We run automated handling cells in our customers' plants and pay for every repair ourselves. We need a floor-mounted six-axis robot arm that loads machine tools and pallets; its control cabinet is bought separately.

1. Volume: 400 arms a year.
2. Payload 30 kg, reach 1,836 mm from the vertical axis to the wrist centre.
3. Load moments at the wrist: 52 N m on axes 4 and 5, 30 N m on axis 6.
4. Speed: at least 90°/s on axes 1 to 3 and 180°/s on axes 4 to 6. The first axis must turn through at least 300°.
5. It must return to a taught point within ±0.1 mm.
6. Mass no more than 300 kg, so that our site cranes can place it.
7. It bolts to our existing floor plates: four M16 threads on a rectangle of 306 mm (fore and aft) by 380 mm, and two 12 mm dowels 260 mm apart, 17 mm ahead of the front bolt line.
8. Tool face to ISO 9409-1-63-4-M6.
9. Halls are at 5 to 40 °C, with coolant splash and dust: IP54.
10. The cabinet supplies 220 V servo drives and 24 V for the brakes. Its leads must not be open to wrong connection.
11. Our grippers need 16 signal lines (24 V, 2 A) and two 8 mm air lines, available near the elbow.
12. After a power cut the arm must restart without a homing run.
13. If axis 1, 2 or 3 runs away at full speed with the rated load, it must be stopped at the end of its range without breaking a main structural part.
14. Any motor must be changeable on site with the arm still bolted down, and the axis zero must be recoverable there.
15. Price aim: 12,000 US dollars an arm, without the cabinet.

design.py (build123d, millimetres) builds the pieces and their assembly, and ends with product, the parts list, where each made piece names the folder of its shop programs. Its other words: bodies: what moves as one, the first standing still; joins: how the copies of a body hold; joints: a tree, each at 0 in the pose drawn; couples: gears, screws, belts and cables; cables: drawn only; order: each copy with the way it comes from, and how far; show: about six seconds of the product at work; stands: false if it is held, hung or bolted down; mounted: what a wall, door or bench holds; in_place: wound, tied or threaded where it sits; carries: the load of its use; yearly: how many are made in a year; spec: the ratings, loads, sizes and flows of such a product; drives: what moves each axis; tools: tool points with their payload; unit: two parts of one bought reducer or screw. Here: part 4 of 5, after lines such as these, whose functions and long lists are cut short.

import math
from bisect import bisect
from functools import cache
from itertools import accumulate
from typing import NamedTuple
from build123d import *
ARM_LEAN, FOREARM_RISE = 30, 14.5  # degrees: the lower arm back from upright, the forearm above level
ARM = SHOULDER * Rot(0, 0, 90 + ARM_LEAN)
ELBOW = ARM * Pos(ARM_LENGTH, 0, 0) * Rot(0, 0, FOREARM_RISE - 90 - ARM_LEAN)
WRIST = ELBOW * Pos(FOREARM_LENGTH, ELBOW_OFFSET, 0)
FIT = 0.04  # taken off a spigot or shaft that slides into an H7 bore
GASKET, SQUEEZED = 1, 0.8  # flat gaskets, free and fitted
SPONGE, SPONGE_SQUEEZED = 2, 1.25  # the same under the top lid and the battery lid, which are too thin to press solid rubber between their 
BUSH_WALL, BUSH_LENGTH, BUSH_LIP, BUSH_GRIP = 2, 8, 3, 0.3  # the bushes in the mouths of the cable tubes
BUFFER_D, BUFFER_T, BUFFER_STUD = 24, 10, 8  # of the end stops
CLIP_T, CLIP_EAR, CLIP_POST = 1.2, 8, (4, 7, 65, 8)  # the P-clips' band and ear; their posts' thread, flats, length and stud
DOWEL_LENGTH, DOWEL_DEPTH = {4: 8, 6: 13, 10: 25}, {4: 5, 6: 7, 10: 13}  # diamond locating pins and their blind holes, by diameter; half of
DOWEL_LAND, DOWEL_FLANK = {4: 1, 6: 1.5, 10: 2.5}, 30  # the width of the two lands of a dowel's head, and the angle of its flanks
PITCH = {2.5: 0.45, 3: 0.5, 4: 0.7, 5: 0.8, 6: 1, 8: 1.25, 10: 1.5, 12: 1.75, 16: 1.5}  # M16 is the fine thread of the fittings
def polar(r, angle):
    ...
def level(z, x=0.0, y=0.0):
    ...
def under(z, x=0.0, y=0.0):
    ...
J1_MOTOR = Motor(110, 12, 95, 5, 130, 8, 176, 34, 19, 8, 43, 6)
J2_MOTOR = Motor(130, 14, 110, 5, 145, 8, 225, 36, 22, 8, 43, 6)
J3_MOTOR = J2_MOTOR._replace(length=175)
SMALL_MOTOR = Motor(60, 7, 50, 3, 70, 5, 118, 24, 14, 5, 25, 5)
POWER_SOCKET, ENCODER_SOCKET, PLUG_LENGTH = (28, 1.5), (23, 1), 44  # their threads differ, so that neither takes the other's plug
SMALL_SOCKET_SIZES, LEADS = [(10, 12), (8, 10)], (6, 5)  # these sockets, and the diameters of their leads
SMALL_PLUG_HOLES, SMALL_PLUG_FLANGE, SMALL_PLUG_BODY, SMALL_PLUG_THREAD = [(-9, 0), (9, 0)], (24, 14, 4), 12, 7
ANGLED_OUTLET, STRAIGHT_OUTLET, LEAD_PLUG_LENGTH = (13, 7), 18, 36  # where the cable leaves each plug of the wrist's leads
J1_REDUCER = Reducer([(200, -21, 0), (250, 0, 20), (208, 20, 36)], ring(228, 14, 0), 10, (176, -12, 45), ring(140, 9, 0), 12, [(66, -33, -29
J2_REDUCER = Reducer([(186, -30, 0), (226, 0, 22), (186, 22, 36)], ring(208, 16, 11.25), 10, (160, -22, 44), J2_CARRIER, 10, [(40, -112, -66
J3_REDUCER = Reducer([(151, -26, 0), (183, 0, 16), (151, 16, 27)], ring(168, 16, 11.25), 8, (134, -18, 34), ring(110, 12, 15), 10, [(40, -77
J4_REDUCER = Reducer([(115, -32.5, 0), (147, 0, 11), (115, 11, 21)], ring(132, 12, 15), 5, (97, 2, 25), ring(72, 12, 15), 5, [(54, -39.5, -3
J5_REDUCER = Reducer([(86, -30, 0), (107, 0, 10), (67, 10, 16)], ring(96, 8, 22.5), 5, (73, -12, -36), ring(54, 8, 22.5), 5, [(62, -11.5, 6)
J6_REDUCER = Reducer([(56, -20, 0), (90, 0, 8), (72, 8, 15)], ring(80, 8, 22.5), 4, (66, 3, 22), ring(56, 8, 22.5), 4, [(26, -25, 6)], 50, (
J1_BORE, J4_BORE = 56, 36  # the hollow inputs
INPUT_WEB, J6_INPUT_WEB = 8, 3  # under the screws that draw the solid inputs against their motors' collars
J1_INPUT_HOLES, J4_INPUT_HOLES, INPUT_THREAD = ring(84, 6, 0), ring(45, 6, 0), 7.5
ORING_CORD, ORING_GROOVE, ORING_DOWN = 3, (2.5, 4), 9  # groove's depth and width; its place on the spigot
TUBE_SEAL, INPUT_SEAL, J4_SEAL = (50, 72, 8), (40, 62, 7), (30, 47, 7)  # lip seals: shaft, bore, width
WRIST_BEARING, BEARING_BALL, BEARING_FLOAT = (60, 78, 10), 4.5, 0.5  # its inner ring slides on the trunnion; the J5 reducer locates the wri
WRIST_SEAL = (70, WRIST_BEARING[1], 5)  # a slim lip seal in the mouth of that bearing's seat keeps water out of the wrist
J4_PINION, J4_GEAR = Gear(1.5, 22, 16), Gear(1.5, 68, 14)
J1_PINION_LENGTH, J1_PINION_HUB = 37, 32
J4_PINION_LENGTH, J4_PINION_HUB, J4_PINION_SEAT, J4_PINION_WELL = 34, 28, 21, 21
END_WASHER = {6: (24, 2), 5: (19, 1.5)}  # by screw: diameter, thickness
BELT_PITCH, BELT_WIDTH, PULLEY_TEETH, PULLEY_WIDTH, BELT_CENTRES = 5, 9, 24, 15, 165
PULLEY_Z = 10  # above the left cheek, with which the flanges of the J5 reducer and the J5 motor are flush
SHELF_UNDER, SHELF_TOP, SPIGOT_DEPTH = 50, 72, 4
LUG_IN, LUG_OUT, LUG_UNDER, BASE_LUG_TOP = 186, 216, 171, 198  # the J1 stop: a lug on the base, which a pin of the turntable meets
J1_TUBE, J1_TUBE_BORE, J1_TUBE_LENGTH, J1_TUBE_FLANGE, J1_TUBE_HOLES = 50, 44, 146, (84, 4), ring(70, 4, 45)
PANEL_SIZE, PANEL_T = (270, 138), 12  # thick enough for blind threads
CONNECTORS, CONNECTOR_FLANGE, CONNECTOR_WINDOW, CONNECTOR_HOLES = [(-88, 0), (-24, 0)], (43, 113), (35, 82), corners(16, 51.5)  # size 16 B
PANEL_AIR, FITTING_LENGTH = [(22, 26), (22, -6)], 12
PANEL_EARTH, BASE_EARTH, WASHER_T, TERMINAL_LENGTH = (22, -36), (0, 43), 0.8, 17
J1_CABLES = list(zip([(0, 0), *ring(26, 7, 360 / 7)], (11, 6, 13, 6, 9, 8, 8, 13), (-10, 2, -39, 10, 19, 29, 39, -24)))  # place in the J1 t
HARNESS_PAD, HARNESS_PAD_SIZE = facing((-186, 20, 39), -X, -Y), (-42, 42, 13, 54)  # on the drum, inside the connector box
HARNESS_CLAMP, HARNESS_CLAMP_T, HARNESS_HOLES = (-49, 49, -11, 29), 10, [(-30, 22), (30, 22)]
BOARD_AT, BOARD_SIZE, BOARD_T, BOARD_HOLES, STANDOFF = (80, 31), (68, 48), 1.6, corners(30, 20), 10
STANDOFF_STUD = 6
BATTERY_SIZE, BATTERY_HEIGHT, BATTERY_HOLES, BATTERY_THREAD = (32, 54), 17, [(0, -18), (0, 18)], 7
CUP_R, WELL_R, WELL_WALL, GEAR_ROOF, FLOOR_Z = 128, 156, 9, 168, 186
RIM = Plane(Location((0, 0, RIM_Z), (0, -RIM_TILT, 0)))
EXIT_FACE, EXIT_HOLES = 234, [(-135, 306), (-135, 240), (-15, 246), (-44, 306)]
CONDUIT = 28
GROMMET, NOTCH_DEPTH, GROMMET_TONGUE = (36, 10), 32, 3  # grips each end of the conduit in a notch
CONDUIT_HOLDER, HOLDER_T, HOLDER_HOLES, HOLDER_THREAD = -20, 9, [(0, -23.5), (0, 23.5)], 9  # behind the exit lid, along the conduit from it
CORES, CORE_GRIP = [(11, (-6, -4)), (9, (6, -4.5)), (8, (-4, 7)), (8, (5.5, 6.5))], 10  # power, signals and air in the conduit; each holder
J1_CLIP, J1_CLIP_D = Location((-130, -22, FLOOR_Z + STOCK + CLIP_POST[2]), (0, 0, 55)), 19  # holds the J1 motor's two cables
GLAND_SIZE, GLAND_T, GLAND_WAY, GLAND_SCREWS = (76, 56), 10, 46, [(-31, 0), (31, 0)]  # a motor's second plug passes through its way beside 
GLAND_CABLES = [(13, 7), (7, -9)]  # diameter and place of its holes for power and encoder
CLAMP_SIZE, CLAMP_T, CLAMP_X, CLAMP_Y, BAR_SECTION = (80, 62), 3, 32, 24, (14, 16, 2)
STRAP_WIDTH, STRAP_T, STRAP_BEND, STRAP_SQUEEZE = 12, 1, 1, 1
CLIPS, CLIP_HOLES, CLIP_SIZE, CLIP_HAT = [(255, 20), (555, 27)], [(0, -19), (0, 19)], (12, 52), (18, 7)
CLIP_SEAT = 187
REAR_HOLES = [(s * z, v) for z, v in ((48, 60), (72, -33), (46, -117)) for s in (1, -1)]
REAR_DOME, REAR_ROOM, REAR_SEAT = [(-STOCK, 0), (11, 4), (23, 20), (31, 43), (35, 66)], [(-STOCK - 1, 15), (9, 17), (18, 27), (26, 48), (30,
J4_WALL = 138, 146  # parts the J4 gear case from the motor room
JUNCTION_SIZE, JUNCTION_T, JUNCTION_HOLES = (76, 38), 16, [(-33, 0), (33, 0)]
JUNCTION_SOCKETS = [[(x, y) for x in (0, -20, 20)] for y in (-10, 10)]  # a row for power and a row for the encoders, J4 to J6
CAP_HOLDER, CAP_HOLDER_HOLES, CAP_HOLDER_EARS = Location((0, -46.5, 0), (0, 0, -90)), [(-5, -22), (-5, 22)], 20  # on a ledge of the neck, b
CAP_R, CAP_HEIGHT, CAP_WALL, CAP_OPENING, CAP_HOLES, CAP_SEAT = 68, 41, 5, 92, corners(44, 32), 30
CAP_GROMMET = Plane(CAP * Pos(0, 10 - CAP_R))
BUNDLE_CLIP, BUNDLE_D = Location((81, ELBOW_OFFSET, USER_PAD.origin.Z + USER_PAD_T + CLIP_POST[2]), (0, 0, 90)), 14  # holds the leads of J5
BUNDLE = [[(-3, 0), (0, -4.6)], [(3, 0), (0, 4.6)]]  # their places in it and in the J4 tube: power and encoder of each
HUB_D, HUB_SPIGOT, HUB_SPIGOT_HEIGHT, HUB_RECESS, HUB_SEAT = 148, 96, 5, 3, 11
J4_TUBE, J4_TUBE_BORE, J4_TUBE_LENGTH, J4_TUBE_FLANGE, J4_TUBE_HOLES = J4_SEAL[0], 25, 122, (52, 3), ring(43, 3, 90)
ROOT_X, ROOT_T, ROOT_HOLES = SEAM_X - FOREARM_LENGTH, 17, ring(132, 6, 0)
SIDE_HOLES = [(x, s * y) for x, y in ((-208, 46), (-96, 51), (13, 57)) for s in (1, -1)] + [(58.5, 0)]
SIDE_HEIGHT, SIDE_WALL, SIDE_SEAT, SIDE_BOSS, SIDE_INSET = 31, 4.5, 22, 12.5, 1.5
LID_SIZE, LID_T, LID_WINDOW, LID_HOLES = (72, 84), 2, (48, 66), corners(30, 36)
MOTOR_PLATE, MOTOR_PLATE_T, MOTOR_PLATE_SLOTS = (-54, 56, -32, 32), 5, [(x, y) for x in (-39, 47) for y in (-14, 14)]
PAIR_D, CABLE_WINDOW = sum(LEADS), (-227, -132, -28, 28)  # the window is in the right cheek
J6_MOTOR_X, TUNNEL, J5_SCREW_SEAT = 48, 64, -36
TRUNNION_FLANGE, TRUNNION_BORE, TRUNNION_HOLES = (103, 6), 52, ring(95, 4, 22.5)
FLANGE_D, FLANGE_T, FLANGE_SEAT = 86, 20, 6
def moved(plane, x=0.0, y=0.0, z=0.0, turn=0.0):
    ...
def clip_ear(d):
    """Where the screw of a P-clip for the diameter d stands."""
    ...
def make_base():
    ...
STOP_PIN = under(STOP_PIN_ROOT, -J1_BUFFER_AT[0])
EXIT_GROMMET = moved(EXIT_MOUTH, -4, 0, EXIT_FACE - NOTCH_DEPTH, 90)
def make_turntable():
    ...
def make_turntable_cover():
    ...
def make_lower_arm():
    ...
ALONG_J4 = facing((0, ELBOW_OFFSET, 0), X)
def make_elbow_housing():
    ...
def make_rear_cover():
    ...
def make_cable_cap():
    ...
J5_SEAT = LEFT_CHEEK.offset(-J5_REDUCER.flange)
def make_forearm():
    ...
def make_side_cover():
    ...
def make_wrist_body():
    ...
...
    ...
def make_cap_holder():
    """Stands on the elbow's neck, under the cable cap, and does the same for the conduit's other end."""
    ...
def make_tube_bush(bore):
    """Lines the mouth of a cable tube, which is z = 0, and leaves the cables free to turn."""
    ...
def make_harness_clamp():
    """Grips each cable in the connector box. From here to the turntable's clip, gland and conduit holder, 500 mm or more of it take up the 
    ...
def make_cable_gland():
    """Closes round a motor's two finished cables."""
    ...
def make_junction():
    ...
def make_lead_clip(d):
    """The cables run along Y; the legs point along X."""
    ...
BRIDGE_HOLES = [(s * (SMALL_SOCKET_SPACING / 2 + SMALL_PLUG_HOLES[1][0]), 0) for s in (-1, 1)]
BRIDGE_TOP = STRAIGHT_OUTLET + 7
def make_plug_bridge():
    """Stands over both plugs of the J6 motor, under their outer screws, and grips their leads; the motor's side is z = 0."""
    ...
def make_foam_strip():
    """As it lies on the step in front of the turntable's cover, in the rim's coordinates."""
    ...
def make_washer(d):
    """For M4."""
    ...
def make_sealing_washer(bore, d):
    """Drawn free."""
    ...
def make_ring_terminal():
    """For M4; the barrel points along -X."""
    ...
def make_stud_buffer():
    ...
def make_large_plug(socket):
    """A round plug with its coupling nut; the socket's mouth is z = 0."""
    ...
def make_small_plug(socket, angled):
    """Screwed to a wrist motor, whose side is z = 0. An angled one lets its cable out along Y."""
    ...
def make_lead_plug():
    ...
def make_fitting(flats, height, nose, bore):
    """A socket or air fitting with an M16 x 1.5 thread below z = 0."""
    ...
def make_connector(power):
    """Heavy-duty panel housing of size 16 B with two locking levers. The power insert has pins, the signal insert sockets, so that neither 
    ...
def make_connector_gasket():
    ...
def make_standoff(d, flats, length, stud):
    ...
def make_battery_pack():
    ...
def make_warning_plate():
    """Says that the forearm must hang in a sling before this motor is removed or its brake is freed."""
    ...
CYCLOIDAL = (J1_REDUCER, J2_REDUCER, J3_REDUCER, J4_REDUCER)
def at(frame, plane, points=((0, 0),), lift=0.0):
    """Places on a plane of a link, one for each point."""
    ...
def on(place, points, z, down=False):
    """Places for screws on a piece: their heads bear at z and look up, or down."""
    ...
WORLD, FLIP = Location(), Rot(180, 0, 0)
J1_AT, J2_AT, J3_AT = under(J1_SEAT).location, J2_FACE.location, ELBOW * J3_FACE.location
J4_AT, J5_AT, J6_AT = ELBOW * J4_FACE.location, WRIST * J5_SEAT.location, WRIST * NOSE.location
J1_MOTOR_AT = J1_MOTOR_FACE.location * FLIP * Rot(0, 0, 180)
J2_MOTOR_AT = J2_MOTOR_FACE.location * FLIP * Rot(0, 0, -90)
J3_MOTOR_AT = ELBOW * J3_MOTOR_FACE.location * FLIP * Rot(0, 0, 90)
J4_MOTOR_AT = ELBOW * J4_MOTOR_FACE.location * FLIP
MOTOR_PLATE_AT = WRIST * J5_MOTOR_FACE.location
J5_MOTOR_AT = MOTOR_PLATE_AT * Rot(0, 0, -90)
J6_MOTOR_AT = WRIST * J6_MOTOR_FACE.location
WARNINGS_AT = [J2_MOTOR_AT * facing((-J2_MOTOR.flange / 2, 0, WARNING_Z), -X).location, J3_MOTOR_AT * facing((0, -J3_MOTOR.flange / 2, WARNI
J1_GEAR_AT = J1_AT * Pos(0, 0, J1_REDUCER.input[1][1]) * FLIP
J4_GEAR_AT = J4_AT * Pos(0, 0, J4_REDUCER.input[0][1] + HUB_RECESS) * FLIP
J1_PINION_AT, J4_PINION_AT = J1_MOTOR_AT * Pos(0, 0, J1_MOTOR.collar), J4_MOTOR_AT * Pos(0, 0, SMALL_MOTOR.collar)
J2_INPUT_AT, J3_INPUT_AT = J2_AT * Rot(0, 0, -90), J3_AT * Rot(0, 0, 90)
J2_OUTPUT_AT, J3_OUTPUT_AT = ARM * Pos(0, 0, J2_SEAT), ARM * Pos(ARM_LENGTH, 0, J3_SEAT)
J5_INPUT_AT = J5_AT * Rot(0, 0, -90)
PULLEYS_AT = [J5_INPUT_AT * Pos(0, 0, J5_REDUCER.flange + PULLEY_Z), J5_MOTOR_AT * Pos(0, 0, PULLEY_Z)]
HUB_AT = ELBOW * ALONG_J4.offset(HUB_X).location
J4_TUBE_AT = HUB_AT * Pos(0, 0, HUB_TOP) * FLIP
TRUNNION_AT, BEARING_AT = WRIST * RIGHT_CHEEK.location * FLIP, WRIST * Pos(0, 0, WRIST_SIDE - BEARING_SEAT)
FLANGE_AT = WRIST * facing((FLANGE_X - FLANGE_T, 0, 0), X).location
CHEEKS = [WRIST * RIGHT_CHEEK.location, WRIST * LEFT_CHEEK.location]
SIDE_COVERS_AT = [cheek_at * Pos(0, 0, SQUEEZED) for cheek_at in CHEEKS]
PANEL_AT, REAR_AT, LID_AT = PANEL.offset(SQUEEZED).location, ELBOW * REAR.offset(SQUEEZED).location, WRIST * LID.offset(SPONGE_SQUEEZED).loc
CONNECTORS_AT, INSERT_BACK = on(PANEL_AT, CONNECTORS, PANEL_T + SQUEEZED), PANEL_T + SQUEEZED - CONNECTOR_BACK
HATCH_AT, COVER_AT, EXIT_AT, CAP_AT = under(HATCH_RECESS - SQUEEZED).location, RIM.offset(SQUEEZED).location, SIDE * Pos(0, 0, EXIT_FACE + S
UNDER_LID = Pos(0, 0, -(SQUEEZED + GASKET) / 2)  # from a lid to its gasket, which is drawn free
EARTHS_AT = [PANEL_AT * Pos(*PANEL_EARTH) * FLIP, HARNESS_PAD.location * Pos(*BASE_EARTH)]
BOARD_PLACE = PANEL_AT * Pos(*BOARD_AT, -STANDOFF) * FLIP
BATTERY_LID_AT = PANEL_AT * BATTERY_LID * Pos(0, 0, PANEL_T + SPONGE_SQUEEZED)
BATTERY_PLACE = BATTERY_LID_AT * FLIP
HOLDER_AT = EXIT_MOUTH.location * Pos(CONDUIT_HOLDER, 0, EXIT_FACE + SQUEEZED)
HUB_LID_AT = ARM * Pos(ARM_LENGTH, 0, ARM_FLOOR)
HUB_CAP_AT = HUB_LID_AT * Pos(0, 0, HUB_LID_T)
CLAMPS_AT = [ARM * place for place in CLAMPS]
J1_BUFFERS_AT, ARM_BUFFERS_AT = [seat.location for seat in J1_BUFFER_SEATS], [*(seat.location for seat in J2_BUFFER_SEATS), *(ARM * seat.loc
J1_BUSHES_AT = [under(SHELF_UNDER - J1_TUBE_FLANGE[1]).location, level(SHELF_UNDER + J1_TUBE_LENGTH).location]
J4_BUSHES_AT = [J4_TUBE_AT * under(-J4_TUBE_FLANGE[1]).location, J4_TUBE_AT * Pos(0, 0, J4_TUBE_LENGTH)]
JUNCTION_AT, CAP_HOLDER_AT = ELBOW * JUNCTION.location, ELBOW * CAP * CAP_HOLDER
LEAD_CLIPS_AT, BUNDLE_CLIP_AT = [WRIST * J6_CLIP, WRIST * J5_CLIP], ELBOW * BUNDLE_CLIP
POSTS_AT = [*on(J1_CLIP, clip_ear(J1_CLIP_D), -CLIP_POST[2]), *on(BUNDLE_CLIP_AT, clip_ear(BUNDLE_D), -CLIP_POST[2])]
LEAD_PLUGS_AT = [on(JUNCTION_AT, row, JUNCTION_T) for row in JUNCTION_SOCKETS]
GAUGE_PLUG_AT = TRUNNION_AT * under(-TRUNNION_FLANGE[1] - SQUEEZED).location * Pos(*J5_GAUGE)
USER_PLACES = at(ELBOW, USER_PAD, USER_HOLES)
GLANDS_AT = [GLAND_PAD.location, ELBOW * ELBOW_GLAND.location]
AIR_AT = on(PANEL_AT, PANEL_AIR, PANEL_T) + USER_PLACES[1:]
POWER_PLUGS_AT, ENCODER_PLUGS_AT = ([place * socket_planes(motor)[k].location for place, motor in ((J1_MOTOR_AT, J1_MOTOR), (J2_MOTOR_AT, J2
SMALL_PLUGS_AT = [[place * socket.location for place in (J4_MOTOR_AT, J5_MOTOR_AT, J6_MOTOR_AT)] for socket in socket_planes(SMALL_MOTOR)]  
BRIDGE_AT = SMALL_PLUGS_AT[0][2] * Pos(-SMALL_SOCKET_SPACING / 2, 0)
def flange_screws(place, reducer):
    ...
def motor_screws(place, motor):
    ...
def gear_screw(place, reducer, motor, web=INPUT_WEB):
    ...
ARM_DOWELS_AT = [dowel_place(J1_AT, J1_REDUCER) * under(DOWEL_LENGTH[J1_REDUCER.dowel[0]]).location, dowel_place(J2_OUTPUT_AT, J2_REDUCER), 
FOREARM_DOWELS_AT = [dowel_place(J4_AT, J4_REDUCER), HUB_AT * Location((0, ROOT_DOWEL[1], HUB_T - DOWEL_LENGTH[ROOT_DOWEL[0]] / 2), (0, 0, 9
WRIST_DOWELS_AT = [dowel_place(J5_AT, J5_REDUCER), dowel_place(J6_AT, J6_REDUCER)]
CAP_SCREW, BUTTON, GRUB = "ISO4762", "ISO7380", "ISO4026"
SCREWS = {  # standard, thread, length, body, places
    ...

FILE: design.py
    "Junction screw": (CAP_SCREW, 4, 25, "elbow", on(JUNCTION_AT, JUNCTION_HOLES, JUNCTION_T)),
    "Bundle clip screw": (CAP_SCREW, 4, 8, "elbow", on(BUNDLE_CLIP_AT, clip_ear(BUNDLE_D), 2 * CLIP_T)),
    "Cap holder screw": (CAP_SCREW, 4, 30, "elbow", on(CAP_HOLDER_AT, CAP_HOLDER_HOLES, CAP_HOLDER_EARS)),
    "J4 case screw": (CAP_SCREW, 5, 20, "elbow", flange_screws(J4_AT, J4_REDUCER)),
    "J4 gear screw": (CAP_SCREW, 4, 16, "J4 input", on(J4_GEAR_AT, J4_INPUT_HOLES, J4_GEAR.width)),
    "J4 pinion screw": (CAP_SCREW, 5, 12, "J4 rotor", on(J4_PINION_AT, [(0, 0)], J4_PINION_SEAT + END_WASHER[5][1])),
    "J4 motor screw": (CAP_SCREW, 5, 16, "elbow", motor_screws(J4_MOTOR_AT, SMALL_MOTOR)),
    "Rear cover screw": (CAP_SCREW, 5, 16, "elbow", on(REAR_AT, REAR_HOLES, REAR_SEAT)),
    "Cable cap screw": (CAP_SCREW, 5, 40, "elbow", on(CAP_AT, CAP_HOLES, CAP_SEAT)),
    "Hub screw": (CAP_SCREW, 5, 16, "forearm", on(HUB_AT, J4_REDUCER.threads, HUB_SEAT)),
    "J4 outlet plug": (GRUB, 6, 6, "forearm", at(HUB_AT, J4_OUTLET.plane, lift=-1)),
    "J4 tube screw": (CAP_SCREW, 3, 10, "forearm", on(J4_TUBE_AT, J4_TUBE_HOLES, -J4_TUBE_FLANGE[1], True)),
    "Root screw": (CAP_SCREW, 8, 35, "forearm", on(HUB_AT, ROOT_HOLES, HUB_T + ROOT_T)),
    "J5 case screw": (CAP_SCREW, 5, 20, "forearm", flange_screws(J5_AT, J5_REDUCER)),
    "J5 motor screw": (CAP_SCREW, 5, 12, "forearm", motor_screws(J5_MOTOR_AT, SMALL_MOTOR)),
    "Motor plate screw": (CAP_SCREW, 4, 12, "forearm", on(MOTOR_PLATE_AT, MOTOR_PLATE_SLOTS, MOTOR_PLATE_T + WASHER_T)),
    "Trunnion screw": (CAP_SCREW, 4, 14, "forearm", on(CHEEKS[0], TRUNNION_HOLES, TRUNNION_FLANGE[1])),
    "Gauge plug": (CAP_SCREW, 5, 6, "forearm", [GAUGE_PLUG_AT]),
    "Side cover screw": (CAP_SCREW, 4, 30, "forearm", [p for c in SIDE_COVERS_AT for p in on(c, SIDE_HOLES, SIDE_SEAT)]),
    "Lid screw": (BUTTON, 4, 10, "forearm", on(LID_AT, LID_HOLES, LID_T)),
    "Lead clip screw": (CAP_SCREW, 4, 10, "forearm", [p for clip in LEAD_CLIPS_AT for p in on(clip, clip_ear(PAIR_D), 2 * CLIP_T)]),
    "J5 input set screw": (GRUB, 4, 6, "J5 input", [PULLEYS_AT[0] * PULLEY_SCREW.location * Pos(0, 0, 6)]),
    "J5 motor set screw": (GRUB, 4, 6, "J5 rotor", [PULLEYS_AT[1] * PULLEY_SCREW.location * Pos(0, 0, 6)]),
    "J5 output screw": (CAP_SCREW, 5, 16, "wrist", on(J5_AT, J5_REDUCER.threads, J5_SEAT.origin.Z - J5_SCREW_SEAT, True)),
    "J6 motor screw": (CAP_SCREW, 5, 16, "wrist", motor_screws(J6_MOTOR_AT, SMALL_MOTOR)),
    "J6 input screw": (CAP_SCREW, 5, 12, "J6 rotor", gear_screw(J6_AT, J6_REDUCER, SMALL_MOTOR, J6_INPUT_WEB)),
    "J6 case screw": (CAP_SCREW, 4, 45, "wrist", flange_screws(J6_AT, J6_REDUCER)),
    "Flange screw": (CAP_SCREW, 4, 14, "flange", on(FLANGE_AT, J6_REDUCER.threads, FLANGE_T - 6)),
    **{f"{axis} plug screw": (CAP_SCREW, 2.5, 10, link, [p for row in SMALL_PLUGS_AT for p in on(row[k], SMALL_PLUG_HOLES, SMALL_PLUG_FLANGE[2])])
       for k, (axis, link) in enumerate((("J4", "elbow"), ("J5", "forearm")))},
    "J6 plug screw": (CAP_SCREW, 2.5, 10, "wrist", [p for row, hole in zip(SMALL_PLUGS_AT, SMALL_PLUG_HOLES) for p in on(row[2], [hole], SMALL_PLUG_FLANGE[2])]),
    "Bridge screw": (CAP_SCREW, 2.5, 30, "wrist", on(BRIDGE_AT, BRIDGE_HOLES, BRIDGE_TOP)),
}


def copies(shape, places):
    return [place * shape for place in places]


def screws(name):
    standard, d, length, _, places = SCREWS[name]
    return copies(make_screw(standard, d, length), places)


if __name__ == "__main__":
    small_motor, small_rotor, pulley, input_seal = make_motor(SMALL_MOTOR), make_rotor(SMALL_MOTOR), make_pulley(), make_lip_seal(*INPUT_SEAL)
    assembly = Compound(children=[
        WORLD * make_base(),  # Base-1
        HATCH_AT * UNDER_LID * make_hatch_gasket(),  # Hatch gasket-1
        HATCH_AT * make_hatch(),  # Hatch-1
        level(SHELF_UNDER).location * make_j1_cable_tube(),  # J1 cable tube-1
        *copies(make_tube_bush(J1_TUBE_BORE), J1_BUSHES_AT),  # Harness bush
        HARNESS_PAD.location * make_harness_clamp(),  # Harness clamp-1
        PANEL_AT * UNDER_LID * make_panel_gasket(),  # Panel gasket-1
        PANEL_AT * make_connector_plate(),  # Connector plate-1
        *copies(make_connector_gasket(), [c * UNDER_LID for c in CONNECTORS_AT]),  # Connector gasket
        CONNECTORS_AT[0] * make_connector(True),  # Connector-1
        CONNECTORS_AT[1] * make_connector(False),  # Signal connector-1
        *copies(make_fitting(20, 20, 17, 8), AIR_AT),  # Air fitting
        *copies(make_washer(8), EARTHS_AT),  # Serrated washer
        *copies(make_ring_terminal(), [p * Pos(0, 0, WASHER_T) for p in EARTHS_AT]),  # Earth terminal
        *copies(make_standoff(3, 5.5, STANDOFF, STANDOFF_STUD), on(PANEL_AT, BOARD_POINTS, 0, True)),  # Standoff
        BOARD_PLACE * make_battery_board(),  # Battery board-1
        BATTERY_PLACE * make_battery_pack(),  # Battery pack-1
        BATTERY_LID_AT * make_battery_lid(),  # Battery lid-1
        *copies(make_sealing_washer(3, 6), on(BATTERY_LID_AT * UNDER_LID, BATTERY_HOLES, LID_T + SQUEEZED)),  # Sealing washer
        *copies(make_stud_buffer(), J1_BUFFERS_AT),  # J1 buffer
        *copies(make_dowel(10), ARM_DOWELS_AT),  # Arm dowel
        J1_AT * make_reducer_output(J1_REDUCER, J1_BORE),  # J1 reducer carrier-1
        J1_AT * make_reducer_case(J1_REDUCER),  # J1 reducer case-1
        J1_AT * make_hollow_input(J1_REDUCER, J1_BORE, J1_REDUCER.input[1][1], J1_INPUT_HOLES, 6),  # J1 reducer input-1
        J1_AT * Pos(0, 0, -ORING_DOWN) * make_oring(J1_REDUCER),  # J1 O-ring-1
        J1_GEAR_AT * make_j1_gear(),  # J1 gear-1
        J1_PINION_AT * make_j1_pinion(),  # J1 pinion-1
        J1_PINION_AT * Pos(0, 0, J1_PINION_LENGTH) * make_end_washer(6),  # J1 pinion washer-1
        J1_MOTOR_AT * make_motor(J1_MOTOR),  # J1 motor-1
        J1_MOTOR_AT * make_rotor(J1_MOTOR),  # J1 motor rotor-1
        under(FLOOR_Z - 1).location * make_lip_seal(*TUBE_SEAL),  # J1 seal-1
        WORLD * make_turntable(),  # Turntable-1
        Pos(STOP_PIN.origin.X, 0, LUG_UNDER) * make_stop_pin(),  # Stop pin-1
        *copies(make_standoff(*CLIP_POST), POSTS_AT),  # Clip post
        J1_CLIP * make_lead_clip(J1_CLIP_D),  # J1 cable clip-1
        COVER_AT * UNDER_LID * make_cover_gasket(),  # Cover gasket-1
        RIM.location * make_foam_strip(),  # Foam strip-1
        COVER_AT * make_turntable_cover(),  # Turntable cover-1
        EXIT_AT * UNDER_LID * make_exit_gasket(),  # Exit gasket-1
        EXIT_AT * make_exit_lid(),  # Exit lid-1
        HOLDER_AT * make_conduit_holder(),  # Conduit holder-1
        *copies(make_grommet(), [EXIT_GROMMET.location, ELBOW * CAP_GROMMET.location]),  # Conduit grommet
        *copies(make_cable_gland(), GLANDS_AT),  # Cable gland
        J2_AT * make_reducer_case(J2_REDUCER),  # J2 reducer case-1
        J2_OUTPUT_AT * make_reducer_output(J2_REDUCER),  # J2 reducer carrier-1
        J2_INPUT_AT * make_input_gear(J2_REDUCER, J2_MOTOR),  # J2 reducer input gear-1
        J2_AT * Pos(0, 0, -ORING_DOWN) * make_oring(J2_REDUCER),  # J2 O-ring-1
        J2_MOTOR_AT * make_motor(J2_MOTOR),  # J2 motor-1
        J2_MOTOR_AT * make_rotor(J2_MOTOR),  # J2 motor rotor-1
        *copies(input_seal, [place * Pos(0, 0, J2_MOTOR.pilot_height + 2) for place in (J2_MOTOR_AT, J3_MOTOR_AT)]),  # Input seal
        ARM * make_lower_arm(),  # Lower arm-1
        HUB_LID_AT * make_hub_lid(),  # Hub lid-1
        HUB_CAP_AT * make_hub_cap(),  # Hub cap-1
        HUB_CAP_AT * make_spacer(),  # Spacer-1
        *copies(make_clamp_plate(), CLAMPS_AT),  # Clamp plate
        *copies(make_clamp_strap(), [p for c in CLAMPS_AT for p in on(c, [(CLAMP_X, 0), (-CLAMP_X, 0)], CLAMP_T)]),  # Clamp strap
        *copies(make_clamp_bar(), [p for c in CLAMPS_AT for p in on(c, [(0, CLAMP_Y), (0, -CLAMP_Y)], CLAMP_T + STRAP_T)]),  # Clamp bar
        *copies(make_accessory_clip(), on(ARM, CLIPS, CLIP_SEAT)),  # Accessory clip
        *copies(make_stud_buffer(), ARM_BUFFERS_AT),  # Arm buffer
        ELBOW * make_elbow_housing(),  # Elbow housing-1
        REAR_AT * UNDER_LID * make_rear_gasket(),  # Rear gasket-1
        REAR_AT * make_rear_cover(),  # Rear cover-1
        CAP_AT * UNDER_LID * make_cap_gasket(),  # Cap gasket-1
        CAP_AT * make_cable_cap(),  # Cable cap-1
        CAP_HOLDER_AT * make_cap_holder(),  # Cap conduit holder-1
        USER_PLACES[0] * make_fitting(22, 16, 20, 8),  # User socket-1
        J3_AT * make_reducer_case(J3_REDUCER),  # J3 reducer case-1
        J3_OUTPUT_AT * make_reducer_output(J3_REDUCER),  # J3 reducer carrier-1
        J3_INPUT_AT * make_input_gear(J3_REDUCER, J3_MOTOR),  # J3 reducer input gear-1
        J3_AT * Pos(0, 0, -ORING_DOWN) * make_oring(J3_REDUCER),  # J3 O-ring-1
        J3_MOTOR_AT * make_motor(J3_MOTOR),  # J3 motor-1
        J3_MOTOR_AT * make_rotor(J3_MOTOR),  # J3 motor rotor-1
        *copies(make_warning_plate(), WARNINGS_AT),  # Warning plate
        *copies(small_motor, [J4_MOTOR_AT, J5_MOTOR_AT, J6_MOTOR_AT]),  # Wrist motor
        *copies(small_rotor, [J4_MOTOR_AT, J5_MOTOR_AT, J6_MOTOR_AT]),  # Wrist motor rotor
        *copies(make_large_plug(POWER_SOCKET), POWER_PLUGS_AT),  # Motor plug
        *copies(make_large_plug(ENCODER_SOCKET), ENCODER_PLUGS_AT),  # Encoder plug
        *copies(make_small_plug(SMALL_SOCKET_SIZES[0], True), SMALL_PLUGS_AT[0][:2]),  # Wrist motor plug
        *copies(make_small_plug(SMALL_SOCKET_SIZES[1], True), SMALL_PLUGS_AT[1][:2]),  # Wrist encoder plug
        SMALL_PLUGS_AT[0][2] * make_small_plug(SMALL_SOCKET_SIZES[0], False),  # J6 motor plug-1
        SMALL_PLUGS_AT[1][2] * make_small_plug(SMALL_SOCKET_SIZES[1], False),  # J6 encoder plug-1
        BRIDGE_AT * make_plug_bridge(),  # J6 lead clamp-1
        JUNCTION_AT * make_junction(),  # Junction block-1
        *copies(make_lead_plug(), LEAD_PLUGS_AT[0]),  # Lead plug
        *copies(make_lead_plug(), LEAD_PLUGS_AT[1]),  # Encoder lead plug
        BUNDLE_CLIP_AT * make_lead_clip(BUNDLE_D),  # Bundle clip-1
        J4_AT * make_reducer_case(J4_REDUCER),  # J4 reducer case-1
        J4_AT * make_reducer_output(J4_REDUCER, J4_BORE),  # J4 reducer output-1
        J4_AT * make_hollow_input(J4_REDUCER, J4_BORE, J4_REDUCER.input[0][1], J4_INPUT_HOLES, 4),  # J4 reducer input-1
        J4_AT * Pos(0, 0, -ORING_DOWN) * make_oring(J4_REDUCER),  # J4 O-ring-1
        ELBOW * ALONG_J4.offset(J4_WALL[1] - 1 - J4_SEAL[2]).location * make_lip_seal(*J4_SEAL),  # J4 seal-1
        J4_GEAR_AT * make_j4_gear(),  # J4 gear-1
        J4_PINION_AT * make_j4_pinion(),  # J4 pinion-1
        J4_PINION_AT * Pos(0, 0, J4_PINION_SEAT) * make_end_washer(5),  # J4 pinion washer-1
        HUB_AT * make_j4_hub(),  # J4 hub-1
        J4_TUBE_AT * make_j4_cable_tube(),  # J4 cable tube-1
        *copies(make_tube_bush(J4_TUBE_BORE), J4_BUSHES_AT),  # J4 tube bush
        *copies(make_dowel(6), FOREARM_DOWELS_AT),  # Forearm dowel
        WRIST * make_forearm(),  # Forearm-1
        *copies(make_side_gasket(), [c * UNDER_LID for c in SIDE_COVERS_AT]),  # Side gasket
        *copies(make_side_cover(), SIDE_COVERS_AT),  # Side cover
        *copies(make_lid_gasket(), [lid * Pos(0, 0, -(SPONGE_SQUEEZED + SPONGE) / 2) for lid in (LID_AT, BATTERY_LID_AT)]),  # Lid gasket
        LID_AT * make_top_lid(),  # Top lid-1
        MOTOR_PLATE_AT * make_motor_plate(),  # Motor plate-1
        *copies(make_washer(9), on(MOTOR_PLATE_AT, MOTOR_PLATE_SLOTS, MOTOR_PLATE_T)),  # Motor plate washer
        J5_AT * make_reducer_case(J5_REDUCER),  # J5 reducer case-1
        J5_AT * make_reducer_output(J5_REDUCER),  # J5 reducer output-1
        J5_INPUT_AT * make_j5_input(),  # J5 reducer input-1
        *copies(pulley, PULLEYS_AT),  # Pulley
        MOTOR_PLATE_AT * Pos(0, 0, PULLEY_Z + PULLEY_WIDTH / 2) * make_belt(),  # Belt-1
        TRUNNION_AT * make_trunnion(),  # Trunnion-1
        GAUGE_PLUG_AT * UNDER_LID * make_sealing_washer(5, 9),  # Gauge plug washer-1
        *copies(make_lead_clip(PAIR_D), LEAD_CLIPS_AT),  # Lead clip
        BEARING_AT * make_bearing_ring(False),  # Wrist bearing inner ring-1
        BEARING_AT * make_bearing_ring(True),  # Wrist bearing outer ring-1
        BEARING_AT * Pos(0, 0, WRIST_BEARING[2]) * make_lip_seal(*WRIST_SEAL),  # Wrist seal-1
        WRIST * make_wrist_body(),  # Wrist body-1
        J6_MOTOR_AT * make_wrist_nose(),  # Wrist nose-1
        J6_AT * make_reducer_case(J6_REDUCER),  # J6 reducer case-1
        J6_AT * make_reducer_output(J6_REDUCER),  # J6 reducer output-1
        J6_AT * make_j6_input(),  # J6 reducer input-1
        *copies(make_dowel(4), WRIST_DOWELS_AT),  # Wrist dowel
        FLANGE_AT * make_tool_flange(),  # Tool flange-1
        *screws("J1 carrier screw"),  # J1 carrier screw
        *screws("J1 tube screw"),  # J1 tube screw
        *screws("Hatch screw"),  # Hatch screw
        *screws("Tooling hole plug"),  # Tooling hole plug
        *screws("Panel screw"),  # Panel screw
        *screws("Connector screw"),  # Connector screw
        *screws("Earth screw"),  # Earth screw
        *screws("Board screw"),  # Board screw
        *screws("Battery screw"),  # Battery screw
        *screws("Battery lid screw"),  # Battery lid screw
        *screws("Harness clamp screw"),  # Harness clamp screw
        *screws("J1 case screw"),  # J1 case screw
        *screws("J1 gear screw"),  # J1 gear screw
        *screws("J1 pinion screw"),  # J1 pinion screw
        *screws("J1 motor screw"),  # J1 motor screw
        *screws("Cover screw"),  # Cover screw
        *screws("Exit lid screw"),  # Exit lid screw
        *screws("Holder screw"),  # Holder screw
        *screws("J2 gland screw"),  # J2 gland screw
        *screws("J1 port plug"),  # J1 port plug
        *screws("J2 port plug"),  # J2 port plug
        *screws("J2 case screw"),  # J2 case screw
        *screws("J2 motor screw"),  # J2 motor screw
        *screws("J2 gear screw"),  # J2 gear screw
        *screws("J2 carrier screw"),  # J2 carrier screw
        *screws("J2 grease plug"),  # J2 grease plug
        *screws("J3 carrier screw"),  # J3 carrier screw
        *screws("Hub cap screw"),  # Hub cap screw
        *screws("Clamp screw"),  # Clamp screw
        *screws("Clip screw"),  # Clip screw
        *screws("J3 port plug"),  # J3 port plug
        *screws("J3 case screw"),  # J3 case screw
        *screws("J3 motor screw"),  # J3 motor screw
        *screws("J3 gear screw"),  # J3 gear screw
        *screws("J3 gland screw"),  # J3 gland screw
        *screws("J4 port plug"),  # J4 port plug
        *screws("J4 tooling plug"),  # J4 tooling plug
        *screws("Junction screw"),  # Junction screw
        *screws("J4 case screw"),  # J4 case screw
        *screws("J4 gear screw"),  # J4 gear screw
        *screws("J4 pinion screw"),  # J4 pinion screw
        *screws("J4 motor screw"),  # J4 motor screw
        *screws("Rear cover screw"),  # Rear cover screw
        *screws("Cable cap screw"),  # Cable cap screw
        *screws("Hub screw"),  # Hub screw
        *screws("J4 tube screw"),  # J4 tube screw
        *screws("Root screw"),  # Root screw
        *screws("J5 case screw"),  # J5 case screw
        *screws("J5 motor screw"),  # J5 motor screw
        *screws("Motor plate screw"),  # Motor plate screw
        *screws("Trunnion screw"),  # Trunnion screw
        *screws("Side cover screw"),  # Side cover screw
        *screws("Lid screw"),  # Lid screw
        *screws("Lead clip screw"),  # Lead clip screw
        *screws("J5 input set screw"),  # J5 input set screw
        *screws("J5 motor set screw"),  # J5 motor set screw
        *screws("J5 output screw"),  # J5 output screw
        *screws("J6 motor screw"),  # J6 motor screw
        *screws("J6 input screw"),  # J6 input screw
        *screws("J6 case screw"),  # J6 case screw
        *screws("Flange screw"),  # Flange screw
        *screws("J4 plug screw"),  # J4 plug screw
        *screws("J5 plug screw"),  # J5 plug screw
        *screws("J6 plug screw"),  # J6 plug screw
        *screws("Bridge screw"),  # Bridge screw
        *screws("J1 outlet plug"),  # J1 outlet plug
        *screws("J3 outlet plug"),  # J3 outlet plug
        *screws("J4 outlet plug"),  # J4 outlet plug
        *screws("Gauge plug"),  # Gauge plug

        *screws("Stop pin screw"),  # Stop pin screw
        *screws("J1 clip screw"),  # J1 clip screw
        *screws("Bundle clip screw"),  # Bundle clip screw
        *screws("Cap holder screw"),  # Cap holder screw
    ])


# ================================================================ the product
def each(name, count=None):
    """The copies of a piece."""
    return [f"{name}-{k + 1}" for k in range(count or len(SCREWS[name][4]))]


def point(place, x=0.0, y=0.0, z=0.0):
    return [round(v, 3) for v in (place * Pos(x, y, z)).position]


def way(place, x=0.0, y=0.0, z=1.0):
    return [round(v, 6) for v in ((place * Pos(x, y, z)).position - place.position).normalized()]


def thread(d, start, end, male=False, pitch=None):
    return {"male": male, "d": d, "pitch": pitch or PITCH[d], "from": list(start), "to": list(end)}


def made(folder, material, finish):
    return {"folder": folder, "material": material, "finish": finish}


def bought(name, material, finish, grams, threads=()):
    return {"bought": name, "material": material, "finish": finish, "grams": grams, **({"threads": list(threads)} if threads else {})}


def motor_pieces(name, title, motor, grams):
    if motor is SMALL_MOTOR:
        sockets = [thread(2.5, (p := moved(mouth, *hole)).origin, p.offset(-SMALL_PLUG_THREAD).origin) for mouth in socket_planes(motor) for hole in SMALL_PLUG_HOLES]
    else:
        sockets = [thread(d, p.origin, p.offset(-10).origin, True, pitch) for p, (d, pitch) in zip(socket_planes(motor), (POWER_SOCKET, ENCODER_SOCKET))]
    end = thread(motor.end_screw, (0, 0, motor.tip), (0, 0, motor.tip - 2.5 * motor.end_screw))
    return {name: bought(title, "aluminium and steel", "black paint", 0.75 * grams, sockets), f"{name} rotor": bought(title, "steel", "bright steel", 0.25 * grams, [end])}


def reducer_pieces(names, title, reducer, grams, finish="blackened steel", input_threads=()):
    end = reducer.face - math.copysign(thread_depth(reducer), reducer.face)
    threads = [thread(reducer.thread, (x, y, reducer.face), (x, y, end)) for x, y in reducer.threads]
    return {names[0]: bought(title, "alloy steel", finish, grams[0]), names[1]: bought(title, "alloy steel", "bright steel", grams[1], threads),
            names[2]: bought(title, "alloy steel", "bright steel", grams[2], input_threads)}


def input_threads(points, d, z):
    return [thread(d, (x, y, z), (x, y, z + INPUT_THREAD)) for x, y in points]


def hinge(name, on, moves, place, span=None):
    return {"name": name, "type": "hinge", "on": on, "moves": moves, "at": point(place), "axis": way(place), **({"range": span} if span else {})}


def put(names, place=None, travel=60, sign=1):
    """A step of the assembly: the pieces come along place's Z."""
    names = [names] if isinstance(names, str) else names
    return {"put": names, "from": way(place, z=sign), "travel": travel} if place is not None else {"put": names}


def drive_in(name, first=0, last=None):
    _, _, length, _, places = SCREWS[name]
    return put(each(name)[first:last], places[first], length + 4)


def group(name, *steps):
    return {"group": name, "steps": list(steps)}


def via(body, place, at, heading):
    """A point of a cable, in the coordinates of place."""
    return [body, point(place, *at), way(place, *heading)]


def past(body, place, *points):
    """Points that a cable passes freely."""
    return [[body, point(place, *p)] for p in points]


def cable(d, *through, finish="black rubber"):
    """At a free point the cable follows the circle through that point and its neighbours."""
    through = [list(spot) for spot in through]
    for before, spot, after in zip(through, through[1:], through[2:]):
        if len(spot) == 2:
            a, b = Vector(spot[1]) - Vector(before[1]), Vector(after[1]) - Vector(spot[1])
            spot.append(way(WORLD, *(a / a.dot(a) + b / b.dot(b))))
    return {"d": d, "finish": finish, "through": through}


def service_loop(u, v, *points, start=INSERT_BACK):
    """From the back of the connector plate round a loop that lets the plate be drawn off by 100 mm, to be wired."""
    return [via("base", PANEL_AT, (u, v, start), (0, 0, -1)), *past("base", WORLD, *points)]


def at_clamp(slot, z=HARNESS_CLAMP_T):
    return via("base", HARNESS_PAD.location, (J1_CABLES[slot][2], 0, z), (0, 0, -1))


def up_j1(slot):
    """Through the harness clamp, under the shelf and up the J1 tube, in which the cable lies loose."""
    (x, y), d, place = J1_CABLES[slot]
    aside, r = HARNESS_PAD.origin.Y - place - y, 16 + 2.2 * d
    return [at_clamp(slot), at_clamp(slot, 0),
            *[via("base", WORLD, (x - r + polar(r, a)[0], y + aside * k, 57 + polar(r, a)[1]), (polar(1, a + 90)[0], -aside * k / 20, polar(1, a + 90)[1])) for a, k in ((-90, 0.14), (-45, 0.01), (0, 0))],
            via("turntable", WORLD, (x, y, 200), (0, 0, 1))]


def into_plug(body, place, length):
    return via(body, place, (0, 0, length), (0, 0, -1))


def into_angled_plug(body, place):
    return via(body, place, (0, *ANGLED_OUTLET), (0, -1, 0))


def into_junction(x):
    return via("elbow", JUNCTION_AT, (x, -JUNCTION_SIZE[1] / 2, JUNCTION_T / 2), (0, 1, 0))


def into_fitting(k):
    return via("elbow", USER_PLACES[k], (0, 0, -FITTING_LENGTH), (0, 0, 1))


def through_gland(body, place, hole, inside):
    return [via(body, place, (GLAND_CABLES[hole][1], 0, z), (0, 0, 1)) for z in (-inside, GLAND_T)]


def through_clip(body, place, d, x, z=0, sense=1):
    return [via(body, place, (x, 5 * sense * end, d / 2 + CLIP_T + z), (0, sense, 0)) for end in (-1, 1)]


def to_conduit(core, *points):
    """Over the turntable's floor and through the holder in the exit box, where the conduit takes the harness."""
    y, z = CORES[core][1]
    return [*past("turntable", WORLD, *points), *[via("turntable", HOLDER_AT, (-HOLDER_T / 2 - x, y, z - NOTCH_DEPTH / 2 - SQUEEZED), (1, 0, 0)) for x in (CORE_GRIP, 0)]]


def from_conduit(core, *points):
    """From the holder under the cable cap down into the elbow."""
    y, z = CORES[core][1]
    return [via("elbow", CAP_HOLDER_AT, (-HOLDER_T / 2 - CORE_GRIP, y, z + CAP_CONDUIT), (-1, 0, 0)), *past("elbow", ELBOW, *points)]


def from_junction(axis, lead, *points):
    return [via("elbow", LEAD_PLUGS_AT[lead][axis - 4], (0, 0, LEAD_PLUG_LENGTH), (0, 0, 1)), *past("elbow", ELBOW, *points)]


def through_j4(axis, lead, *points):
    """From the elbow's clip through the J4 tube to the forearm's clip; the 500 mm or more between them take up the twist of J4."""
    x, z = BUNDLE[axis - 5][lead]
    clip, side = (LEAD_CLIPS_AT[1], -1) if axis == 5 else (LEAD_CLIPS_AT[0], 1)
    return [*through_clip("elbow", BUNDLE_CLIP_AT, BUNDLE_D, x, z, -1), via("elbow", J4_BUSHES_AT[1], (z, x, BUSH_LIP), (0, 0, -1)), via("forearm", J4_BUSHES_AT[0], (z, -x, BUSH_LIP), (0, 0, 1)),
            *past("forearm", WRIST, *points), *through_clip("forearm", clip, PAIR_D, side * (LEADS[1] / 2, -LEADS[0] / 2)[lead])]


def round_j5(lead, *points):
    """A coil under the right cover takes up the turn of J5, and ends in the clamp on the wrist's motor."""
    return [*past("forearm", WRIST, *points[:-1]), *past("wrist", WRIST, points[-1]), *[into_plug("wrist", SMALL_PLUGS_AT[lead][2], z) for z in (BRIDGE_TOP, STRAIGHT_OUTLET)]]


BLUE, DARK, IRON, CAST_ALUMINIUM = "#1a86f2 paint", "#45464a paint", "ductile iron", "aluminium A356"
GEAR_STEEL, ALUMINIUM = "alloy steel 42CrMo4", "aluminium 6061-T6"
SERVO = "AC servo motor {} with short keyed shaft, 24 V brake, oil seal and absolute encoder"
SCREW_FINISH = {"J3 case screw": BLUE, "J6 case screw": "blackened steel", "Hub cap screw": BLUE}
FITTING_THREAD = [thread(16, (0, 0, 0), (0, 0, -FITTING_LENGTH), True)]
CONDUIT_OUT, CLAMP_CONDUIT, CAP_CONDUIT = EXIT_FACE - NOTCH_DEPTH / 2, CLAMP_T + (CONDUIT - STRAP_SQUEEZE) / 2, NOTCH_DEPTH / 2
J2_POSE, J3_POSE = -ARM_LEAN, FOREARM_RISE - ARM_LEAN
POWER, SIGNAL = CONNECTORS[0][0], CONNECTORS[1][0]
AIR_D, FITTING_BACK = 8, PANEL_T - FITTING_LENGTH
STRIPPED = 9  # the jackets of the J1 and J2 power cables end at the harness clamp, and their cores run on to the insert as a loose bundle
SHAFTS = {"J1 input": J1_AT, "J1 rotor": J1_MOTOR_AT * FLIP, "J2 rotor": J2_AT * FLIP, "J3 rotor": J3_AT, "J4 input": J4_AT, "J4 rotor": J4_MOTOR_AT, "J5 input": J5_AT, "J5 rotor": J5_MOTOR_AT, "J6 rotor": J6_AT}
CARRIERS = {"J1": "turntable", "J2": "turntable", "J3": "elbow", "J4": "elbow", "J5": "forearm", "J6": "wrist"}
DOWEL_HOSTS = {  # each dowel's shank is pressed into one part, and the next part goes over it
    "Arm dowel-1": "Base-1", "Arm dowel-2": "J2 reducer carrier-1", "Arm dowel-3": "J3 reducer carrier-1", "Forearm dowel-1": "J4 reducer output-1", "Forearm dowel-2": "J4 hub-1",
    "Wrist dowel-1": "Wrist body-1", "Wrist dowel-2": "J6 reducer output-1"}
BODIES = {
    "base": ["Base-1"],
    "turntable": ["Turntable-1", "Cover gasket-1", "Foam strip-1", "Turntable cover-1", "Exit gasket-1", "Exit lid-1", "Conduit grommet-1", "J1 reducer case-1", "J1 O-ring-1", "J1 seal-1", "J1 motor-1", "J2 reducer case-1", "J2 O-ring-1", "J2 motor-1",
                  "Input seal-1", "Cable gland-1", *each("Motor plug", 2), *each("Encoder plug", 2), "Conduit holder-1", *each("Arm buffer", 2), "Stop pin-1", "Clip post-1", "J1 cable clip-1", "Warning plate-1"],
    "lower arm": ["Lower arm-1", "J2 reducer carrier-1", "J3 reducer carrier-1", "Hub lid-1", "Hub cap-1", "Spacer-1", *each("Clamp plate", 2), *each("Clamp strap", 4), *each("Clamp bar", 4),
                  *each("Accessory clip", 2), "Arm buffer-3", "Arm buffer-4", "Arm dowel-2", "Arm dowel-3"],
    "elbow": ["Elbow housing-1", "Rear gasket-1", "Rear cover-1", "Cap gasket-1", "Cable cap-1", "Conduit grommet-2", "User socket-1", "J3 reducer case-1", "J3 O-ring-1", "J3 motor-1", "Input seal-2", "J4 reducer case-1", "Wrist motor-1",
              "Wrist motor plug-1", "Cable gland-2", *each("Air fitting", 4)[2:], "Motor plug-3", "Encoder plug-3", "J4 O-ring-1", "J4 seal-1", "Junction block-1", *each("Lead plug", 3),
              *each("Encoder lead plug", 3), "Wrist encoder plug-1", "Cap conduit holder-1", "Clip post-2", "Bundle clip-1", "Warning plate-2"],
    "forearm": ["Forearm-1", "J4 reducer output-1", "J4 hub-1", "J4 cable tube-1", *each("Side gasket", 2), *each("Side cover", 2), "Lid gasket-1", "Top lid-1", "Motor plate-1", *each("Motor plate washer", 4),
                "Wrist motor-2", "Wrist motor plug-2", "Wrist encoder plug-2", "J5 reducer case-1", "Belt-1", "Trunnion-1", "Gauge plug washer-1", "Wrist bearing inner ring-1", *each("Lead clip", 2),
                *each("J4 tube bush", 2), *each("Forearm dowel", 2)],
    "wrist": ["Wrist body-1", "J5 reducer output-1", "Wrist bearing outer ring-1", "Wrist seal-1", "Wrist motor-3", "J6 motor plug-1", "J6 encoder plug-1", "J6 lead clamp-1", "J6 reducer case-1", "Wrist nose-1", "Wrist dowel-1"],
    "flange": ["Tool flange-1", "J6 reducer output-1", "Wrist dowel-2"],
    "J1 input": ["J1 gear-1", "J1 reducer input-1"], "J1 rotor": ["J1 motor rotor-1", "J1 pinion-1", "J1 pinion washer-1"],
    "J2 rotor": ["J2 motor rotor-1", "J2 reducer input gear-1"], "J3 rotor": ["J3 motor rotor-1", "J3 reducer input gear-1"],
    "J4 input": ["J4 gear-1", "J4 reducer input-1"], "J4 rotor": ["Wrist motor rotor-1", "J4 pinion-1", "J4 pinion washer-1"],
    "J5 input": ["Pulley-1", "J5 reducer input-1"], "J5 rotor": ["Wrist motor rotor-2", "Pulley-2"], "J6 rotor": ["Wrist motor rotor-3", "J6 reducer input-1"]}

product = {
    "name": "Six-axis handling robot, 30 kg, 1836 mm",
    "yearly": 400,
    "pieces": {
        "Base": made("base", IRON, BLUE),
        "Turntable": made("turntable", IRON, BLUE),
        "Lower arm": made("lower_arm", IRON, BLUE),
        "Turntable cover": made("turntable_cover", CAST_ALUMINIUM, DARK),
        "Elbow housing": made("elbow_housing", CAST_ALUMINIUM, BLUE),
        "Rear cover": made("rear_cover", CAST_ALUMINIUM, BLUE),
        "Cable cap": made("cable_cap", CAST_ALUMINIUM, BLUE),
        "Forearm": made("forearm", CAST_ALUMINIUM, BLUE),
        "Side cover": made("side_cover", CAST_ALUMINIUM, BLUE),
        "Wrist body": made("wrist_body", CAST_ALUMINIUM, BLUE),
        "Wrist nose": made("wrist_nose", ALUMINIUM, BLUE),
        "J1 pinion": made("j1_pinion", GEAR_STEEL, "bright steel"),
        "J1 gear": made("j1_gear", GEAR_STEEL, "bright steel"),
        "J4 pinion": made("j4_pinion", GEAR_STEEL, "bright steel"),
        "J4 gear": made("j4_gear", GEAR_STEEL, "bright steel"),
        "J1 cable tube": made("j1_cable_tube", "steel C45", "blackened steel"),
        "J4 cable tube": made("j4_cable_tube", ALUMINIUM, "aluminium"),
        "J4 hub": made("j4_hub", ALUMINIUM, "aluminium"),
        "Trunnion": made("trunnion", ALUMINIUM, "aluminium"),
        "Tool flange": made("tool_flange", GEAR_STEEL, "blackened steel"),
        "Stop pin": made("stop_pin", "mild steel S235", BLUE),
        "Hub cap": made("hub_cap", ALUMINIUM, BLUE),
        "Hub lid": made("hub_lid", "aluminium 5052-H32", BLUE),
        "Battery lid": made("battery_lid", "aluminium 5052-H32", BLUE),
        "Hatch": made("hatch", "steel DC01", "zinc steel"),
        "Connector plate": made("connector_plate", ALUMINIUM, BLUE),
        "Exit lid": made("exit_lid", "steel DC01", DARK),
        "Top lid": made("top_lid", "aluminium 5052-H32", BLUE),
        "Motor plate": made("motor_plate", "mild steel S235", "zinc steel"),
        "Clamp plate": made("clamp_plate", "mild steel S235", "black paint"),
        "Clamp strap": made("clamp_strap", "stainless steel 304", "stainless steel"),
        "Accessory clip": made("accessory_clip", "stainless steel 304", "stainless steel"),
        "Clamp bar": made("clamp_bar", ALUMINIUM, DARK),
        **{f"{name} gasket": made(f"{name.lower()}_gasket", "rubber NBR", "black rubber") for name in ("Side", "Panel", "Rear", "Hatch", "Cover", "Exit", "Cap")},
        "Lid gasket": made("lid_gasket", "foam", "black rubber"),  # closed-cell NBR sponge of 35 to 63 kPa at a quarter's squeeze
        "Battery board": made("battery_board", "FR4", "green"),
        **motor_pieces("J1 motor", SERVO.format("2 kW, 220 V, 9.5 N m, 110 flange"), J1_MOTOR, 8000),
        **motor_pieces("J2 motor", SERVO.format("3 kW, 220 V, 14.3 N m, 130 flange"), J2_MOTOR, 13500),
        **motor_pieces("J3 motor", SERVO.format("1.5 kW, 220 V, 7.2 N m, 130 flange"), J3_MOTOR, 8500),
        **motor_pieces("Wrist motor", SERVO.format("400 W, 220 V, 1.27 N m, 60 flange"), SMALL_MOTOR, 1500),
        **reducer_pieces(["J1 reducer case", "J1 reducer carrier", "J1 reducer input"], "cycloidal reducer, size 100C with hollow input shaft, 36.75 to 1, 980 N m", J1_REDUCER, (8500, 9500, 720),
                         input_threads=input_threads(J1_INPUT_HOLES, 6, J1_REDUCER.input[1][1])),
        **reducer_pieces(["J2 reducer case", "J2 reducer carrier", "J2 reducer input gear"], "cycloidal reducer, size 125, 161 to 1, 1225 N m", J2_REDUCER, (5900, 8000, 500)),
        **reducer_pieces(["J3 reducer case", "J3 reducer carrier", "J3 reducer input gear"], "cycloidal reducer, size 60, 121 to 1, 600 N m", J3_REDUCER, (3500, 5400, 350), BLUE),
        **reducer_pieces(["J4 reducer case", "J4 reducer output", "J4 reducer input"], "cycloidal reducer, size 10C with hollow input shaft, 27 to 1, 98 N m, tilting moment 686 N m and 1372 N m at a peak",
                         J4_REDUCER, (3200, 1000, 400), "grey steel",
                         input_threads(J4_INPUT_HOLES, 4, J4_REDUCER.input[0][1])),
        **reducer_pieces(["J5 reducer case", "J5 reducer output", "J5 reducer input"], "strain wave reducer, housed cup unit 25 with input shaft and crossed roller bearing, 107 x 52, 80 to 1, 63 N m", J5_REDUCER,
                         (900, 550, 200), "grey steel"),
        **reducer_pieces(["J6 reducer case", "J6 reducer output", "J6 reducer input"], "strain wave reducer, high-torque unit 20, 50 to 1, 33 N m", J6_REDUCER, (560, 350, 70), BLUE),
        **{f"J{k + 1} O-ring": {"bought": f"ORING {groove_d(reducer):g}x{ORING_CORD}"} for k, reducer in enumerate(CYCLOIDAL)},
        "J1 seal": bought("rotary shaft seal 50 x 72 x 8, type A, nbr", "rubber", "black rubber", 32),
        "Input seal": bought("rotary shaft seal 40 x 62 x 7, type A, nbr", "rubber", "black rubber", 25),
        "J4 seal": bought("rotary shaft seal 30 x 47 x 7, type A, nbr", "rubber", "black rubber", 14),
        "Wrist seal": bought("rotary shaft seal 70 x 78 x 5, slim type G, nbr", "rubber", "black rubber", 8),
        **{f"Wrist bearing {side} ring": bought("thin section bearing 60 x 78 x 10, radial, sealed, 11.4 kN", "bearing steel", "ground steel", 52) for side in ("inner", "outer")},
        "Pulley": bought("timing pulley HTD 5M, 24 teeth, 9 mm belt, bore 14, keyway", "aluminium 6061", "aluminium", 36, [thread(4, PULLEY_SCREW.origin, PULLEY_SCREW.offset(8).origin)]),
        "Belt": bought("timing belt round-tooth 5 mm, 9 wide, endless, 450 long, 90 teeth", "rubber", "black rubber", 15),
        "J1 pinion washer": bought("shaft end washer 6.4 x 24 x 2", "steel", "zinc steel", 7),
        "J4 pinion washer": bought("shaft end washer 5.4 x 19 x 1.5", "steel", "zinc steel", 3),
        "Spacer": bought("spacer sleeve 5.3 x 9 x 9", "steel", "zinc steel", 4),
        "Conduit grommet": bought("split grommet for 28 mm conduit, nbr", "rubber", "black rubber", 7),
        "Conduit holder": bought("split holder for 28 mm conduit with strain relief for four cables and two M4 inserts", "PA6", "black plastic", 20, [thread(4, (*p, 0), (*p, -HOLDER_THREAD)) for p in HOLDER_HOLES]),
        "Harness bush": bought("open cable bush for a 44 mm bore, polyurethane", "TPU", "black plastic", 5),
        "J4 tube bush": bought("open cable bush for a 25 mm bore, polyurethane", "TPU", "black plastic", 3),
        "Harness clamp": bought("split strain relief clamp for 8 cables of 6 to 13 mm", "PA6", "black plastic", 35),
        "Cap conduit holder": bought("split saddle for 28 mm conduit with strain relief for four cables", "PA6", "black plastic", 20),
        **{name: bought(f"nylon P-clip {d} mm, 10 wide, M4, black", "PA6", "black plastic", 2) for name, d in (("Lead clip", PAIR_D), ("Bundle clip", BUNDLE_D), ("J1 cable clip", J1_CLIP_D))},
        "Clip post": bought("hexagon standoff M4 x 65, male and female", "steel", "zinc steel", 21,
                            [thread(4, (0, 0, 0), (0, 0, -CLIP_POST[3]), True), thread(4, (0, 0, CLIP_POST[2]), (0, 0, CLIP_POST[2] - CLIP_POST[3]))]),
        "J6 lead clamp": bought("split strain relief bridge for two flanged motor plugs", "PA6", "black plastic", 6),
        "Foam strip": bought("self-adhesive closed-cell foam strip 5 x 8, epdm", "foam", "black rubber", 3),
        **{name: bought("polyurethane stop buffer 24 x 10 with M6 stud, 90 Shore A", "steel and polyurethane", BLUE, 12, [thread(6, (0, 0, 0), (0, 0, -BUFFER_STUD), True)]) for name in ("J1 buffer", "Arm buffer")},
        **{f"{name} dowel": bought(f"diamond locating pin {d} p6 x {DOWEL_LENGTH[d]}, head {d - FIT:g} over lands of {DOWEL_LAND[d]}, hardened and ground", "steel", "ground steel", grams)
           for name, d, grams in (("Arm", 10, 12.5), ("Forearm", 6, 2.3), ("Wrist", 4, 0.6))},
        "Connector": bought("heavy-duty connector, size 16 B panel housing with coding pins and a modular male insert: 9 poles of 40 A, 24 of 10 A and earth, 400 V", "die-cast aluminium", "light grey paint", 300),
        "Signal connector": bought("heavy-duty connector, size 16 B panel housing with coding pins and a 72-pole female insert, 250 V 10 A", "die-cast aluminium", "light grey paint", 260),
        "Connector gasket": bought("flange gasket for a size 16 B panel housing, nbr", "rubber", "black rubber", 3),
        **{name: bought(title, "nickel-plated zinc", "nickel", grams, [thread(d, (0, 0, 0), (0, 0, -9), pitch=pitch)]) for name, title, grams, (d, pitch) in (
            ("Motor plug", "keyed power plug M28, 4 poles of 50 A and a brake pair, 630 V", 130, POWER_SOCKET), ("Encoder plug", "keyed signal plug M23, 17 poles, 60 V 3 A", 90, ENCODER_SOCKET))},
        **{f"{motor} {use} plug": bought(f"keyed {title.format(form)}", "PA6", "black plastic", 10) for motor, form in (("Wrist", "right-angle"), ("J6", "straight"))
           for use, title in (("motor", "power plug, flanged, {}, 3 phases, earth and a brake pair, 250 V 9 A"), ("encoder", "encoder plug, flanged, {}, 7 poles, 30 V 1 A"))},
        **{name: bought(title, "nickel-plated brass", "nickel", 25, [thread(12, (0, 0, 0), (0, 0, -7), True, 1)]) for name, title in (
            ("Lead plug", "power plug M12, M-coded to IEC 61076-2-111, 5 poles and earth, 630 V 8 A"), ("Encoder lead plug", "screened signal plug M12, A-coded, 8 poles, 30 V 2 A"))},
        "Junction block": bought("junction block with three M12 M-coded power sockets, 630 V 8 A, and three M12 A-coded signal sockets in a chamber of their own", "PA6", "black plastic", 95,
                                 [thread(12, (*p, JUNCTION_T), (*p, JUNCTION_T - 8), pitch=1) for row in JUNCTION_SOCKETS for p in row]),
        "Cable gland": bought("split flanged cable gland for two cables, 10 to 13 and 5 to 7 mm, with seal", "PA6", "black plastic", 35),
        "Air fitting": bought("push-in bulkhead fitting M16 x 1.5 for 8 mm tube, with O-ring", "brass", "nickel", 22, FITTING_THREAD),
        "Motor plate washer": {"bought": "ISO7089 M4"},
        "Serrated washer": bought("serrated lock washer 4.3 x 8", "spring steel", "zinc steel", 0.2),
        "Sealing washer": bought("sealing washer 3 x 6 x 1, nbr", "rubber", "black rubber", 0.1),
        "Gauge plug washer": bought("sealing washer 5 x 9 x 1, nbr", "rubber", "black rubber", 0.1),
        "Earth terminal": bought("crimp ring terminal M4, 1.5-2.5 mm2", "copper", "tinned copper", 1),
        "Warning plate": bought("self-adhesive printed warning plate 70 x 50 x 1, sling the forearm before removing this motor or freeing its brake", "aluminium 5052-H32", "#f2c200 paint", 9),
        "User socket": bought("keyed panel socket M16 x 1.5, 16 poles, 60 V 2 A", "nickel-plated zinc", "nickel", 20, FITTING_THREAD),
        "Standoff": bought("hexagon standoff M3 x 10, male and female", "brass", "brass", 2, [thread(3, (0, 0, 0), (0, 0, -STANDOFF_STUD), True), thread(3, (0, 0, STANDOFF), (0, 0, STANDOFF - 6))]),
        "Battery pack": bought("encoder backup battery, lithium thionyl chloride primary, 3.6 V 5.2 Ah, in a holder with leads and plug", "ABS", "black plastic", 50,
                               [thread(3, (*p, 0), (*p, BATTERY_THREAD)) for p in BATTERY_HOLES]),
        **{name: {"bought": f"{standard} M{d}x{length}", "finish": SCREW_FINISH.get(name, "zinc steel")} for name, (standard, d, length, _, _) in SCREWS.items()},
    },
    "bodies": {body: listed + [copy for name, screw in SCREWS.items() if screw[3] == body for copy in each(name)] for body, listed in BODIES.items()},
